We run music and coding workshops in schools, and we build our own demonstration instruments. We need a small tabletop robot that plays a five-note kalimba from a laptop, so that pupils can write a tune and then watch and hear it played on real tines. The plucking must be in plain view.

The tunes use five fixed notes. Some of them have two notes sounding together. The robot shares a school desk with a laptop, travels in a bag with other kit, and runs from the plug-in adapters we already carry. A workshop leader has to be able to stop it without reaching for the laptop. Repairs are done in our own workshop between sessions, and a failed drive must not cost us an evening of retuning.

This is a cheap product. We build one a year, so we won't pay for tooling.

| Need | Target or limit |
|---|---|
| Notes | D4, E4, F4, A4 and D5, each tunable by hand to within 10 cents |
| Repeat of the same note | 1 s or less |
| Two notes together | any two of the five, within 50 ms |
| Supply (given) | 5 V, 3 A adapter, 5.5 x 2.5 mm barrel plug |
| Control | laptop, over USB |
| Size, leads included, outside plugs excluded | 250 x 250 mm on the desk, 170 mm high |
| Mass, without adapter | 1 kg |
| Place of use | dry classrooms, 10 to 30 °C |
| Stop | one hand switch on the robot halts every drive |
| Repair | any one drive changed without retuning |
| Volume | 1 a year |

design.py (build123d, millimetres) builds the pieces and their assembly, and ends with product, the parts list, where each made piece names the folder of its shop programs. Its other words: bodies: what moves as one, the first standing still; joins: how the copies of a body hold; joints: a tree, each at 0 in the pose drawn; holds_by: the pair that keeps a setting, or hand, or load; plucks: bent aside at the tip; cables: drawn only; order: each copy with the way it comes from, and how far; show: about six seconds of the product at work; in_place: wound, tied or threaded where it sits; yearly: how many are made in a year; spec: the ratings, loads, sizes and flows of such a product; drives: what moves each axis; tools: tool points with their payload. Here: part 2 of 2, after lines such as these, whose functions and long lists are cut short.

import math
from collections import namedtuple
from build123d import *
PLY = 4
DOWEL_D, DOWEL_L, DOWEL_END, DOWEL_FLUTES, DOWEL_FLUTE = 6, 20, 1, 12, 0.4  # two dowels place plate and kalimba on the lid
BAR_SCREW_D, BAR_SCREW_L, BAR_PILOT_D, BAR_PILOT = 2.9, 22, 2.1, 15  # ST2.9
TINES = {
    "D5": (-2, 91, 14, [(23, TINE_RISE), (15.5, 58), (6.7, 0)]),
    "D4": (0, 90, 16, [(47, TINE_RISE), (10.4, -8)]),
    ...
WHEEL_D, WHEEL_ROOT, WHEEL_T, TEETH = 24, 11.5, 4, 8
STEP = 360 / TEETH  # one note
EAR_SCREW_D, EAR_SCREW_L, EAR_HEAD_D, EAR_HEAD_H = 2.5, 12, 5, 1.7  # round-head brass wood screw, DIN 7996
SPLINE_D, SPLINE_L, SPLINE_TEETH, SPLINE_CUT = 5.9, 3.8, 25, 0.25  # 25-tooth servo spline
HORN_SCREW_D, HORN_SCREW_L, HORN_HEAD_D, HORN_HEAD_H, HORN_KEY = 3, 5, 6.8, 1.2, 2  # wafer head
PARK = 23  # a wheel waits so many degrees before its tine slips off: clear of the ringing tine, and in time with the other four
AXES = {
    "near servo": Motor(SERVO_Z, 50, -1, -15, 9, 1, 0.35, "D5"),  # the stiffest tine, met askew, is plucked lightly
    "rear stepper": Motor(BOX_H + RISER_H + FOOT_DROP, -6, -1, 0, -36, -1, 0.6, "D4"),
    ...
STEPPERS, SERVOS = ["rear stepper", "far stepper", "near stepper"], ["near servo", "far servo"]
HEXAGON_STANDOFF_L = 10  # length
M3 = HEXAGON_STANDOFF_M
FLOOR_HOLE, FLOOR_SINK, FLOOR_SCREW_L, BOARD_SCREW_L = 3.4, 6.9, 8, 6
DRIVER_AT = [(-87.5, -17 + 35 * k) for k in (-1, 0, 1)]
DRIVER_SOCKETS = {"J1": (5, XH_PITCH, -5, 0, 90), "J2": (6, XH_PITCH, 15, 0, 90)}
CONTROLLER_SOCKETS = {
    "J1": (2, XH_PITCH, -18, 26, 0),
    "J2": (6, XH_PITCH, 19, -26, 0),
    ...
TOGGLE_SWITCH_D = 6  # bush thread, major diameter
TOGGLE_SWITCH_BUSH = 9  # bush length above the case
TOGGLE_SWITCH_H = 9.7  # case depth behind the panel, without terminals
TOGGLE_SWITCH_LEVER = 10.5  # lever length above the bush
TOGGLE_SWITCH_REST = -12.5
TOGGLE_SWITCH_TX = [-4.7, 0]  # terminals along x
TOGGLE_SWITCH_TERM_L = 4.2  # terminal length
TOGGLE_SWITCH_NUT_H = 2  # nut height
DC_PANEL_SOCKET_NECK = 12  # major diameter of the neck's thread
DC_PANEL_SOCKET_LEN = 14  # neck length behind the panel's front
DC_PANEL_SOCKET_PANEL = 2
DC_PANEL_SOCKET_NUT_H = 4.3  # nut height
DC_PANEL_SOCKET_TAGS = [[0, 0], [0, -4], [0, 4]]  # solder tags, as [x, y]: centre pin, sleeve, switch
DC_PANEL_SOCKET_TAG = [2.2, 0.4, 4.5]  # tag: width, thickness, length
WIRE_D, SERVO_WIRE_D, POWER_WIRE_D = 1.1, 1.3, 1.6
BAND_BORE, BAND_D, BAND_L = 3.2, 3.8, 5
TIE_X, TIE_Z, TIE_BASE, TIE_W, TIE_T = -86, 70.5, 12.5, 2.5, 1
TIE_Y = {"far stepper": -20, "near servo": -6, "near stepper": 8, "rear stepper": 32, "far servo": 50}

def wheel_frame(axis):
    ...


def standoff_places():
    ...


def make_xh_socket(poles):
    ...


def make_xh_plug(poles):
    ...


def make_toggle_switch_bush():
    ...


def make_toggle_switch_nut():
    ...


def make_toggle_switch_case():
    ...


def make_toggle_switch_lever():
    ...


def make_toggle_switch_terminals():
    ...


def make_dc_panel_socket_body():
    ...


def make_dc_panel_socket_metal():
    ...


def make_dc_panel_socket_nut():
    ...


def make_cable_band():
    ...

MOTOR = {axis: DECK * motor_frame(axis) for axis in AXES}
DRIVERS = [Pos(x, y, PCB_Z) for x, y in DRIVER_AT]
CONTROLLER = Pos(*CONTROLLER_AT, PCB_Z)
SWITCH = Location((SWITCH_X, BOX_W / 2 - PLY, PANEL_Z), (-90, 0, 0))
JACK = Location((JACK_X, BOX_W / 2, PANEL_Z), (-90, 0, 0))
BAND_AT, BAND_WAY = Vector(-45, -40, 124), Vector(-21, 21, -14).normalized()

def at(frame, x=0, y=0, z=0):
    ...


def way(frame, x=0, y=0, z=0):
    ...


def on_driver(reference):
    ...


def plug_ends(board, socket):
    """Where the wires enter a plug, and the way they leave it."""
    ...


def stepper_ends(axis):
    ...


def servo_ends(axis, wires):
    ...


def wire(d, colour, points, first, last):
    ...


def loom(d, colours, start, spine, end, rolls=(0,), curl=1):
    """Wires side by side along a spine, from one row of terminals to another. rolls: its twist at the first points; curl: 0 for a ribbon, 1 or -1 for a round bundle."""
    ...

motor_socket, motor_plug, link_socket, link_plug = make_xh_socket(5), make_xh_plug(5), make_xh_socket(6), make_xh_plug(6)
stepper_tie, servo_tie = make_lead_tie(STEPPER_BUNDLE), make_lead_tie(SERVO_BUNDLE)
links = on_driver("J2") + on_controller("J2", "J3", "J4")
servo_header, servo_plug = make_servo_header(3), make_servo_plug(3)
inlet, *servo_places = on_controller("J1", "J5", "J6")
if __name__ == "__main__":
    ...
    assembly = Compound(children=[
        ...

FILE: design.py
        *[place * motor_plug for place in on_driver("J1")],  # Motor plug
        *[place * link_socket for place in links],  # Link socket
        *[place * link_plug for place in links],  # Link plug
        inlet * make_xh_socket(2),  # Power socket-1
        inlet * make_xh_plug(2),  # Power plug-1
        *[place * servo_header for place in servo_places],  # Servo header
        *[place * servo_plug for place in servo_places],  # Servo plug
        SWITCH * make_toggle_switch_bush(),  # Switch bush-1
        SWITCH * make_toggle_switch_case(),  # Switch case-1
        SWITCH * make_toggle_switch_lever(),  # Switch lever-1
        SWITCH * make_toggle_switch_terminals(),  # Switch terminals-1
        SWITCH * Pos(0, 0, PLY) * make_toggle_switch_nut(),  # Switch nut-1
        JACK * make_dc_panel_socket_body(),  # Barrel socket-1
        JACK * make_dc_panel_socket_metal(),  # Barrel socket contacts-1
        JACK * Pos(0, 0, DC_PANEL_SOCKET_PANEL - PLY) * make_dc_panel_socket_nut(),  # Barrel socket nut-1
        Location(Plane(BAND_AT, z_dir=BAND_WAY)) * make_cable_band(),  # Cable band-1
        *[Pos(TIE_X, TIE_Y[axis], TIE_Z) * stepper_tie for axis in STEPPERS],  # Stepper lead tie
        *[Pos(TIE_X, TIE_Y[axis], TIE_Z) * servo_tie for axis in SERVOS],  # Servo lead tie
    ])

# Electrics
# Motor rail, 5 V 3 A, from a plug-in adapter: barrel socket, toggle switch (the stop: it cuts all five motors), controller J1, and a MOSFET
#   that blocks a reversed plug. Three branches, each behind a resettable fuse that holds 1 A and trips at 1.8 A: near servo 1 A,
#   far servo 1 A, three steppers of 0.2 A. Peak load 2.6 A. A3 senses the steppers' branch.
# Logic rail, 5 V 50 mA: from the host's USB lead at the Nano; the host turns MIDI into serial notes. Without a host the Nano runs
#   from the steppers' branch by a diode, and plays its stored tunes.
# Far stepper: five wires to driver 1; six-wire link to controller J2, outputs D2 to D5.
# Near stepper: five wires to driver 2; link to controller J3, outputs D6 to D9.
# Rear stepper: five wires to driver 3; link to controller J4, outputs D10 to D13.
#   The drivers are DMOS arrays (TBD62003A): the windings get 4.7 V, which gives 32 of the motor's 34 N mm. They are off between notes.
# Near servo: three wires to controller J5; over the third, A2 sends it its angle and reads its encoder.
# Far servo: three wires to controller J6; over the third, A1 does the same.
#   A tooth that runs backward wedges on its tine, so both servos only ever turn forward, also when jogged. Their torque limit
#   is set to 0.1 N m, so that a tooth presses no more than 8 N on a finger.
# There are no brakes, home switches or fans. Whenever the rail comes up, each stepper backs two teeth, stalls against its tine
#   (a backward pluck would take 70 N mm or more) and counts forward from there to its parking place; the servos park by their angle.
# Leads that need more than their stock length (240 on a stepper, 300 on a servo) are lengthened; the splices are left out
BLUE, PINK, YELLOW, ORANGE, RED, BROWN, BLACK = (f"#{rgb} plastic" for rgb in ("2b2f8f", "d8506e", "d9c21e", "e8862a", "c82832", "5a3428", "161616"))
STEPPER_WIRES, LINK_WIRES = [BLUE, PINK, YELLOW, ORANGE, RED], [BLUE, PINK, YELLOW, ORANGE, BLACK, RED]


def through_tie(axis):
    """Straight in at the open end and through a lead's tie."""
    return [(TIE_X + x, TIE_Y[axis], TIE_Z) for x in (-12, -5, 3, 7)]


def into_driver(axis, k):
    """Through the tie, and in a slack loop down into a driver's motor plug."""
    x, y, side = DRIVER_AT[k][0] + DRIVER_SOCKETS["J1"][2], DRIVER_AT[k][1], TIE_Y[axis] - DRIVER_AT[k][1]
    return [*through_tie(axis), (x + 19, y + 0.97 * side, 68), (x + 22, y + 0.8 * side, 61), (x + 17, y + 0.5 * side, 53), (x + 6, y + 0.12 * side, 46), (x, y, 35)]


def link(k, reference):
    """From a driver to the controller."""
    start, end = plug_ends(DRIVERS[k], DRIVER_SOCKETS["J2"]), plug_ends(CONTROLLER, CONTROLLER_SOCKETS[reference])
    a, b = (sum(points, Vector()) / len(points) for points, _ in (start, end))
    spine = [a + (b - a) * part + Vector(0, 0, rise) for part, rise in ((0.01, 11), (0.12, 20), (0.35, 23), (0.65, 23), (0.88, 20), (0.99, 11))]
    return loom(WIRE_D, LINK_WIRES, start, spine, end)


def wiring():
    far_stepper = [(42, -69, 119), (38, -74.5, 119), (31, -78, 120), (20, -80, 122), (6, -80, 127), (-6, -75, 131), (-14, -67, 133), (-25, -58, 134), (-35, -50, 130),
                   BAND_AT - BAND_WAY * BAND_L, BAND_AT + BAND_WAY * BAND_L, (-57, -31, 116), (-70, -24, 108), (-84, -20, 100), (-99, -16, 95), (-110, -17, 88), (-113, -19, 78), (-106, -20, 71), *into_driver("far stepper", 0)]
    near_stepper = [(-20.5, -95, 117.5), (-26, -96, 112), (-31.5, -90, 106), (-39, -81, 101), (-47, -66, 95), (-52, -45, 90), (-60, -34, 88), (-68, -22, 87), (-76, -9, 86),
                    (-87, -2, 85), (-99, 0, 85), (-109, 2, 83), (-112, 5, 76), (-106, 8, 71), *into_driver("near stepper", 1)]
    rear_stepper = [(-64, 91, 116.5), (-69.5, 94, 112.5), (-75, 89, 105.5), (-82, 84, 100), (-92, 81, 92), (-105, 74, 82), (-116, 58, 76), (-118, 42, 73), (-109, 33, 71), *into_driver("rear stepper", 2)]
    near_servo = [(-73, -4.5, 141.5), (-78, -7, 145.5), (-84, -9, 142.5), (-89, -9, 132), (-92, -6, 118), (-92, -5, 104), (-90, -8, 94), (-94, -9, 87), (-104, -8, 86),
                  (-112, -7, 84), (-114, -6.5, 77), (-108, -6, 71), *through_tie("near servo"), (-68, -3, 70), (-52, 16, 64), (-30, 28, 56), (-17, 28, 51), (-12, 28, 41)]
    far_servo = [(10.2, 79.5, 139.5), (4.5, 79, 142), (-1, 80.5, 142.5), (-10, 85, 141), (-18, 87, 134), (-26, 91, 122), (-34, 93, 108), (-46, 96, 92), (-68, 94, 78), (-92, 86, 70),
                 (-107, 73, 68), (-111, 59, 69), (-106, 51, 70), *through_tie("far servo"), (-60, 46, 66), (-30, 43, 56), (-17, 43, 51), (-12, 43, 41)]
    (plus, minus), up = plug_ends(CONTROLLER, CONTROLLER_SOCKETS["J1"])
    pin, sleeve = (at(JACK, x, y, -DC_PANEL_SOCKET_LEN - DC_PANEL_SOCKET_TAG[2]) for x, y in DC_PANEL_SOCKET_TAGS[:2])
    feed, load = (at(SWITCH, x, 0, -TOGGLE_SWITCH_H - TOGGLE_SWITCH_TERM_L) for x in TOGGLE_SWITCH_TX)
    inward = way(JACK, z=-1)
    return [
        *loom(WIRE_D, STEPPER_WIRES, stepper_ends("far stepper"), far_stepper, plug_ends(DRIVERS[0], DRIVER_SOCKETS["J1"]), (0, -15, -35)),
        *loom(WIRE_D, STEPPER_WIRES, stepper_ends("near stepper"), near_stepper, plug_ends(DRIVERS[1], DRIVER_SOCKETS["J1"]), (10, 50, 110, 160)),
        *loom(WIRE_D, STEPPER_WIRES, stepper_ends("rear stepper"), rear_stepper, plug_ends(DRIVERS[2], DRIVER_SOCKETS["J1"])),
        *loom(SERVO_WIRE_D, [BROWN, RED, ORANGE], servo_ends("near servo", 3), near_servo, plug_ends(CONTROLLER, CONTROLLER_SOCKETS["J5"]), (-10, -30, -55, -70), curl=0),
        *loom(SERVO_WIRE_D, [BROWN, RED, ORANGE], servo_ends("far servo", 3), far_servo, plug_ends(CONTROLLER, CONTROLLER_SOCKETS["J6"]), (20, 55, 75, 50, -10, -70), curl=0),
        *link(0, "J2"), *link(1, "J3"), *link(2, "J4"),
        wire(POWER_WIRE_D, RED, [pin, (pin + feed) / 2 + inward * 11, feed], inward, -inward),
        wire(POWER_WIRE_D, RED, [load, load + Vector(4, -9, -1), load + Vector(13, -9, -3), plus + Vector(0, -2, 11), plus], inward, -up),
        wire(POWER_WIRE_D, BLACK, [sleeve, sleeve + Vector(8, -9, 1), sleeve + Vector(22, -5, 1), sleeve + Vector(38, -2, 1), minus + Vector(0, -3, 15), minus], inward, -up),
    ]


STEPPER = "small geared stepper 28BYJ-48, 5 V 0.2 A, four spur stages 1:63.68, can 28 mm, shaft 5 mm"
SERVO = "hobby servo standard 40 g, serial bus, endless, with magnetic encoder and torque limit, 5 V 1 A, 0.35 N m"
TOGGLE = "miniature toggle switch MTS-101 with its nut, on-off, 6 A 125 V"
BARREL = "DC barrel socket, panel 5.5 x 2.5, M12, 24 V 5 A"
HOT_MELT = {"bought": "hot-melt glue, EVA resin", "material": "EVA resin", "finish": "clear"}
STANDOFFS = len(standoff_places())
# axis: fixed part of its motor, output, wheel, what else turns with it
PARTS = {
    "near servo": ["Servo case-1", "Servo output-1", "Servo wheel-1", "Wheel screw-1"],
    "rear stepper": ["Stepper can left-1", "Stepper shaft-1", "Stepper wheel-1", "Wheel bond-1"],
    "far servo": ["Servo case-2", "Servo output-2", "Servo wheel-2", "Wheel screw-2"],
    "far stepper": ["Stepper can left-2", "Stepper shaft-2", "Stepper wheel-2", "Wheel bond-2"],
    "near stepper": ["Stepper can right-1", "Stepper shaft-3", "Stepper wheel-3", "Wheel bond-3"],
}
WALLS, BLOCKS = ["Front wall-1", "Back wall-1", "End wall-1"], ["Riser-1", "Servo seat-1", "Servo seat-2"]
STEPPER_BASES = ["Riser-1", "Kalimba body-1", "Kalimba body-1"]
SOCKETS = [(f"{kind} socket-{k}", f"{kind} plug-{k}", f"Driver board-{k}") for kind in ("Motor", "Link") for k in (1, 2, 3)]
SOCKETS += [(socket, plug, "Controller board-1") for socket, plug in [*((f"Link socket-{k}", f"Link plug-{k}") for k in (4, 5, 6)), ("Power socket-1", "Power plug-1"),
                                                                      ("Servo header-1", "Servo plug-1"), ("Servo header-2", "Servo plug-2")]]
TIES = [f"Stepper lead tie-{k}" for k in (1, 2, 3)] + [f"Servo lead tie-{k}" for k in (1, 2)]
# One note, as degrees turned and seconds for each stretch: a stepper slows down for the 8 degrees in which it bends its tine most
BEAT = [(PARK - 10, 0.15), (PARK - 2, 0.33), (STEP, 0.27)]
TUNE = [["rear stepper"], ["near stepper"], ["far stepper", "far servo"], ["near servo", "rear stepper"], ["far servo", "near stepper"],
        ["far stepper", "near servo"], ["rear stepper", "far servo"]]
UP, DOWN = [0, 0, 1], [0, 0, -1]


def copies(name, count):
    return [f"{name}-{k + 1}" for k in range(count)]


def thread(male, d, pitch, z0, z1):
    return {"male": male, "d": d, "pitch": pitch, "from": [0, 0, z0], "to": [0, 0, z1]}


def shaft_way(axis, length=1):
    return list(way(MOTOR[axis], z=length))


def stroke_axis(axis):
    """A positive turn about it plucks the tine in its working sense."""
    return shaft_way(axis, AXES[axis].side * AXES[axis].stroke)


def over_lever(straight):
    """Along the switch's bush, then along its tilted lever."""
    return [list(way(SWITCH, z=straight)), list(way(SWITCH * Rot(0, TOGGLE_SWITCH_REST, 0), z=math.copysign(2 * TOGGLE_SWITCH_LEVER, straight)))]


def parked(axis):
    """How far a wheel turns from where it stands to its parking place."""
    motor = AXES[axis]
    return motor.stroke * (motor.slip - motor.tooth) % STEP - PARK


def up_to_tine(axis):
    """A motor is put down beside its tine, and slid up to it."""
    return [list(way(MOTOR[axis], x=-3 * (1 if axis in STEPPERS else AXES[axis].side))), [0, 0, 60]]


def servo_steps(axis, k):
    case, output, wheel, screw = PARTS[axis]
    return [
        {"group": axis, "steps": [{"put": [case, output, *copies("Servo case screw", 8)[4 * k - 4:4 * k]]}, {"put": [wheel], "from": shaft_way(axis), "travel": 10}, {"put": [screw], "from": shaft_way(axis), "travel": 10}]},
        {"put": [f"@{axis}"], "path": up_to_tine(axis)},
        {"put": [f"Servo bond-{k}"], "in_place": "poured"},
    ]


def stepper_steps(axis, k):
    """The wheel goes on first; the driver reaches the ear screw between it and the motor's face."""
    can, shaft, wheel, dab = PARTS[axis]
    return [
        {"group": axis, "steps": [{"put": [can, f"Stepper lead cover-{k}", shaft]}, {"put": [wheel], "from": shaft_way(axis), "travel": 10}, {"put": [dab], "in_place": "poured"}]},
        {"put": [f"@{axis}"], "path": up_to_tine(axis)},
        {"put": [f"Ear screw-{k}"], "from": UP, "travel": 50},
        {"put": [f"Stepper bond-{k}"], "in_place": "poured"},
    ]

def board_steps(board, k):
    """A board with its sockets and standoffs is screwed to the bare floor."""
    standoffs, top_screws, floor_screws = (copies(name, STANDOFFS)[4 * k:4 * k + 4] for name in ("Standoff", "Board screw", "Floor screw"))
    return [
        {"group": board, "steps": [
            {"put": [board]},
            {"put": [socket for socket, _, on in SOCKETS if on == board], "from": UP, "travel": 20},
            {"put": top_screws, "from": UP, "travel": 20},
            {"put": standoffs, "from": DOWN, "travel": 15},
        ]},
        {"put": [f"@{board}"], "from": UP, "travel": 20},
        {"put": floor_screws, "from": DOWN, "travel": 15},
    ]


SPLINE_THREAD = [thread(False, HORN_SCREW_D, 0.5, SPLINE_L, WHEEL_T - HORN_SCREW_L - 1)]
product = {
    "name": "Five-note kalimba-playing robot",
    "yearly": 1,
    "pieces": {
        **{name: {"folder": name.lower().replace(" ", "_"), "material": "plywood", "finish": "plywood"} for name in ("Floor", "Front wall", "Back wall", "End wall", "Lid")},
        **{name: {"folder": name.lower().replace(" ", "_"), "material": "MDF", "finish": "MDF"} for name in ("Plate", "Riser", "Servo seat")},
        **{name: {"folder": name.lower().replace(" ", "_"), "material": "MDF", "finish": "#6a4028 MDF"} for name in ("Stepper wheel", "Servo wheel")},
        "Kalimba body": {"folder": "kalimba_body", "material": "maple", "finish": "#d02c18 paint"},
        "Bridge rod": {"folder": "bridge_rod", "material": "free-cutting steel 11SMnPb30", "finish": "chrome"},
        "Pressure bar": {"folder": "pressure_bar", "material": "free-cutting steel 11SMnPb30", "finish": "chrome"},
        **{f"Tine {note}": {"folder": f"tine_{note.lower()}", "material": "stainless spring steel 301", "finish": "stainless steel"} for note in TINES},
        "Stop strip": {"folder": "stop_strip", "material": "stainless spring steel 301", "finish": "stainless steel"},
        "Driver board": {"folder": "driver_board", "material": "FR4", "finish": "#1c2a3a plastic"},
        "Controller board": {"folder": "controller_board", "material": "FR4", "finish": "green plastic"},
        "Dowel": {"bought": f"wood dowel {DOWEL_D} x {DOWEL_L}, beech, fluted", "material": "beech", "finish": "beech", "grams": 0.4},
        "Bar screw": {"bought": f"TAPPING {BAR_SCREW_D}x{BAR_SCREW_L}", "finish": "chrome"},
        "Ear screw": {"bought": f"round-head wood screw DIN 7996, {EAR_SCREW_D} x {EAR_SCREW_L}, brass", "material": "brass", "finish": "brass", "grams": 0.6,
                      "threads": [thread(True, EAR_SCREW_D, -1.1, 0, -EAR_SCREW_L)]},
        # One kind of stepper: left and right differ only in which ear is bent
        "Stepper can left": {"bought": STEPPER, "material": "zinc steel", "finish": "zinc steel", "grams": 35},
        "Stepper can right": {"bought": STEPPER, "material": "zinc steel", "finish": "zinc steel", "grams": 35},
        "Stepper lead cover": {"bought": STEPPER, "material": "abs", "finish": "#2f6fc4 plastic", "grams": 1},
        "Stepper shaft": {"bought": STEPPER, "material": "brass", "finish": "brass", "grams": 2},
        "Servo case": {"bought": SERVO, "material": "pa6, glass-filled", "finish": "black plastic", "grams": 37},
        "Servo output": {"bought": SERVO, "material": "brass", "finish": "brass", "grams": 1.2, "threads": SPLINE_THREAD},
        "Servo case screw": {"bought": SERVO, "material": "steel", "finish": "nickel", "grams": 0.7},
        "Wheel screw": {"bought": "wafer-head socket screw M3 x 5, with locking patch", "material": "steel", "finish": "blackened steel", "grams": 0.5, "threads": [thread(True, HORN_SCREW_D, 0.5, 0, -HORN_SCREW_L)]},
        "Wheel bond": {**HOT_MELT, "grams": 0.02},
        "Stepper bond": {**HOT_MELT, "grams": 0.2},
        "Servo bond": {**HOT_MELT, "grams": 1},
        "Standoff": {"bought": "hexagon standoff M3 x 10, female-female, 5.5 across flats, brass", "material": "brass", "finish": "brass", "grams": 1.76,
                     "threads": [thread(False, M3, 0.5, 0, HEXAGON_STANDOFF_L / 2), thread(False, M3, 0.5, HEXAGON_STANDOFF_L, HEXAGON_STANDOFF_L / 2)]},
        "Floor screw": {"bought": f"ISO10642 M3x{FLOOR_SCREW_L}"},
        "Board screw": {"bought": f"ISO7045 M3x{BOARD_SCREW_L}"},
        **{f"{kind} {part}": {"bought": f"JST XH {sold}, {poles} poles, 2.5 mm pitch, 3 A", "material": "pa66", "finish": "white plastic", "grams": 0.1 * poles}
           for kind, poles in (("Motor", 5), ("Link", 6), ("Power", 2)) for part, sold in (("socket", "board socket"), ("plug", "crimp plug"))},
        **{f"Servo {part}": {"bought": f"{sold} 1x3, 2.54 mm pitch, 3 A", "material": "pbt", "finish": "black plastic", "grams": 0.3}
           for part, sold in (("header", "pin header"), ("plug", "crimp plug"))},
        "Switch bush": {"bought": TOGGLE, "material": "brass", "finish": "nickel plated", "grams": 2.1, "threads": [thread(True, TOGGLE_SWITCH_D, 0.75, 0.5, TOGGLE_SWITCH_BUSH)]},
        "Switch nut": {"bought": TOGGLE, "material": "brass", "finish": "nickel plated", "grams": 0.4, "threads": [thread(False, TOGGLE_SWITCH_D, 0.75, 0, TOGGLE_SWITCH_NUT_H)]},
        "Switch case": {"bought": TOGGLE, "material": "thermoset plastic", "finish": "black plastic", "grams": 1.2},
        "Switch lever": {"bought": TOGGLE, "material": "brass", "finish": "chrome", "grams": 0.9},
        "Switch terminals": {"bought": TOGGLE, "material": "brass", "finish": "tinned", "grams": 0.12},
        "Barrel socket": {"bought": BARREL, "material": "pa6, glass-filled", "finish": "black plastic", "grams": 2.01, "threads": [thread(True, DC_PANEL_SOCKET_NECK, 1, -DC_PANEL_SOCKET_LEN, 0)]},
        "Barrel socket contacts": {"bought": BARREL, "material": "brass, nickel-plated", "finish": "nickel", "grams": 0.55},
        "Barrel socket nut": {"bought": BARREL, "material": "brass, nickel-plated", "finish": "nickel", "grams": 2.07,
                              "threads": [thread(False, DC_PANEL_SOCKET_NECK, 1, -DC_PANEL_SOCKET_PANEL - DC_PANEL_SOCKET_NUT_H, -DC_PANEL_SOCKET_PANEL)]},
        "Cable band": {"bought": "insulating tape, 5 wide, wound on the cable", "material": "soft PVC", "finish": "black plastic", "grams": 0.02},
        **{f"{kind} lead tie": {"bought": "cable tie 2.5 wide on a self-adhesive mount 12.5 x 12.5", "material": "pa66", "finish": "white plastic", "grams": 0.4} for kind in ("Stepper", "Servo")},
    },
    "bodies": {"frame": ["Floor-1"], **{f"{axis} wheel": parts[1:] for axis, parts in PARTS.items()}, "switch lever": ["Switch lever-1"]},
    # Tines, rods and stop strip have no join: the bar's two screws clamp them
    "joins": [
        *[["Floor-1", wall, "glue"] for wall in WALLS], *[["Lid-1", wall, "rests"] for wall in WALLS],
        ["End wall-1", "Front wall-1", "glue"], ["End wall-1", "Back wall-1", "glue"],
        ["Plate-1", "Lid-1", "glue"], ["Kalimba body-1", "Plate-1", "glue"],
        *[[dowel, other, "glue"] for dowel in copies("Dowel", 2) for other in ("Lid-1", "Plate-1", "Kalimba body-1")],
        *[[block, other, "glue"] for block in BLOCKS for other in ("Lid-1", "Plate-1")],
        *[[f"Stepper bond-{k + 1}", other, "glue"] for k, axis in enumerate(STEPPERS) for other in (PARTS[axis][0], STEPPER_BASES[k])],
        *[[f"Servo bond-{k + 1}", other, "glue"] for k, axis in enumerate(SERVOS) for other in (PARTS[axis][0], f"Servo seat-{k + 1}", "Plate-1")],
        *[[parts[2], parts[1], "glue"] for parts in PARTS.values()],  # hot-melt in the bore
        *[[PARTS[axis][3], other, "glue"] for axis in STEPPERS for other in PARTS[axis][1:3]],
        *[[tie, "Lid-1", "glue"] for tie in TIES],
        ["Switch bush-1", "Switch case-1", "crimp"],
        *[[socket, board, "solder"] for socket, _, board in SOCKETS],
        *[[plug, socket, "press"] for socket, plug, _ in SOCKETS],  # spring contacts grip the pins, and the plugs pull out by hand
    ],
    "joints": [
        *[{"name": axis, "type": "hinge", "on": "frame", "moves": f"{axis} wheel", "at": list(at(wheel_frame(axis), z=WHEEL_T / 2)), "axis": stroke_axis(axis)} for axis in AXES],
        {"name": "motor switch", "type": "hinge", "on": "frame", "moves": "switch lever", "at": list(at(SWITCH, z=TOGGLE_SWITCH_BUSH - 0.35 * TOGGLE_SWITCH_D)), "axis": list(way(SWITCH, y=1)),
         "range": [0, -2 * TOGGLE_SWITCH_REST], "holds_by": ["Switch lever-1", "Switch bush-1"]},
    ],
    "drives": [{"joint": axis, "by": PARTS[axis][:2], "rated": 0.032, "peak": 0.032, "speed": 90} for axis in STEPPERS]
    + [{"joint": axis, "by": PARTS[axis][:2], "rated": 0.1, "peak": 0.1, "speed": 270} for axis in SERVOS],  # held there by their torque limit
    # A tooth carries nothing but the spring force of its tine; it is rated a quarter or more above that at the largest overlap
    "tools": [{"on": PARTS[axis][2], "at": list(at(wheel_frame(axis), WHEEL_D / 2, 0, WHEEL_T / 2)), "payload_kg": 0.25 if axis in STEPPERS else 0.75} for axis in AXES],
    "plucks": [[f"Tine {AXES[axis].tine}-1", PARTS[axis][2]] for axis in AXES],
    "cables": wiring(),
    "order": [
        {"put": ["Floor-1"]},
        *[step for k, board in enumerate([*copies("Driver board", 3), "Controller board-1"]) for step in board_steps(board, k)],
        {"put": [plug for _, plug, _ in SOCKETS if "Link" in plug or "Power" in plug], "from": UP, "travel": 20},
        {"group": "back", "steps": [
            {"put": ["Back wall-1"]},
            {"put": ["Switch bush-1", "Switch case-1", "Switch lever-1", "Switch terminals-1"], "path": over_lever(-TOGGLE_SWITCH_BUSH)},
            {"put": ["Switch nut-1"], "path": over_lever(TOGGLE_SWITCH_BUSH - PLY)},
            {"put": ["Barrel socket-1", "Barrel socket contacts-1"], "from": [0, 1, 0], "travel": 25},
            {"put": ["Barrel socket nut-1"], "from": [0, -1, 0], "travel": 20},
        ]},
        {"put": ["@back"], "from": [0, 1, 0], "travel": 40},
        {"put": ["Front wall-1"], "from": [0, -1, 0], "travel": 20},
        {"put": ["End wall-1"], "from": [1, 0, 0], "travel": 20},
        {"group": "instrument", "steps": [
            {"put": ["Lid-1"]},
            {"put": ["Plate-1"], "from": UP, "travel": 20},
            {"put": copies("Dowel", 2), "from": UP, "travel": 20},
            {"put": ["Kalimba body-1", *BLOCKS], "from": UP, "travel": 20},
            {"put": ["Stop strip-1", *copies("Bridge rod", 2)], "from": UP, "travel": 20},
            {"put": [f"Tine {note}-1" for note in TINES], "from": UP, "travel": 20},
            {"put": ["Pressure bar-1"], "from": UP, "travel": 20},
            {"put": copies("Bar screw", 2), "from": UP, "travel": 30},  # down to the stop; the tines are tuned now
            *[step for k, axis in enumerate(STEPPERS) for step in stepper_steps(axis, k + 1)],
            *servo_steps("near servo", 1),
            *servo_steps("far servo", 2),
            {"put": TIES, "from": DOWN, "travel": 20},
        ]},
        # The motors' leads are plugged in from above while the lid is tipped up about its left end
        {"put": [plug for _, plug, _ in SOCKETS if "Link" not in plug and "Power" not in plug], "from": UP, "travel": 20},
        {"put": ["@instrument"], "from": UP, "travel": 20},
        {"put": ["Cable band-1"], "in_place": "wound"},
    ],
    "show": [{"move": {"motor switch": -2 * TOGGLE_SWITCH_REST}, "seconds": 0.3},
             {"move": {axis: parked(axis) for axis in AXES}, "seconds": 0.4},
             *[{"move": {axis: parked(axis) + STEP * sum(axis in earlier for earlier in TUNE[:k]) + turned for axis in chord}, "seconds": seconds, "steady": True}
               for k, chord in enumerate(TUNE) for turned, seconds in BEAT]],
    "spec": {"grams": 780, "volts": 5, "watts": 13},
}
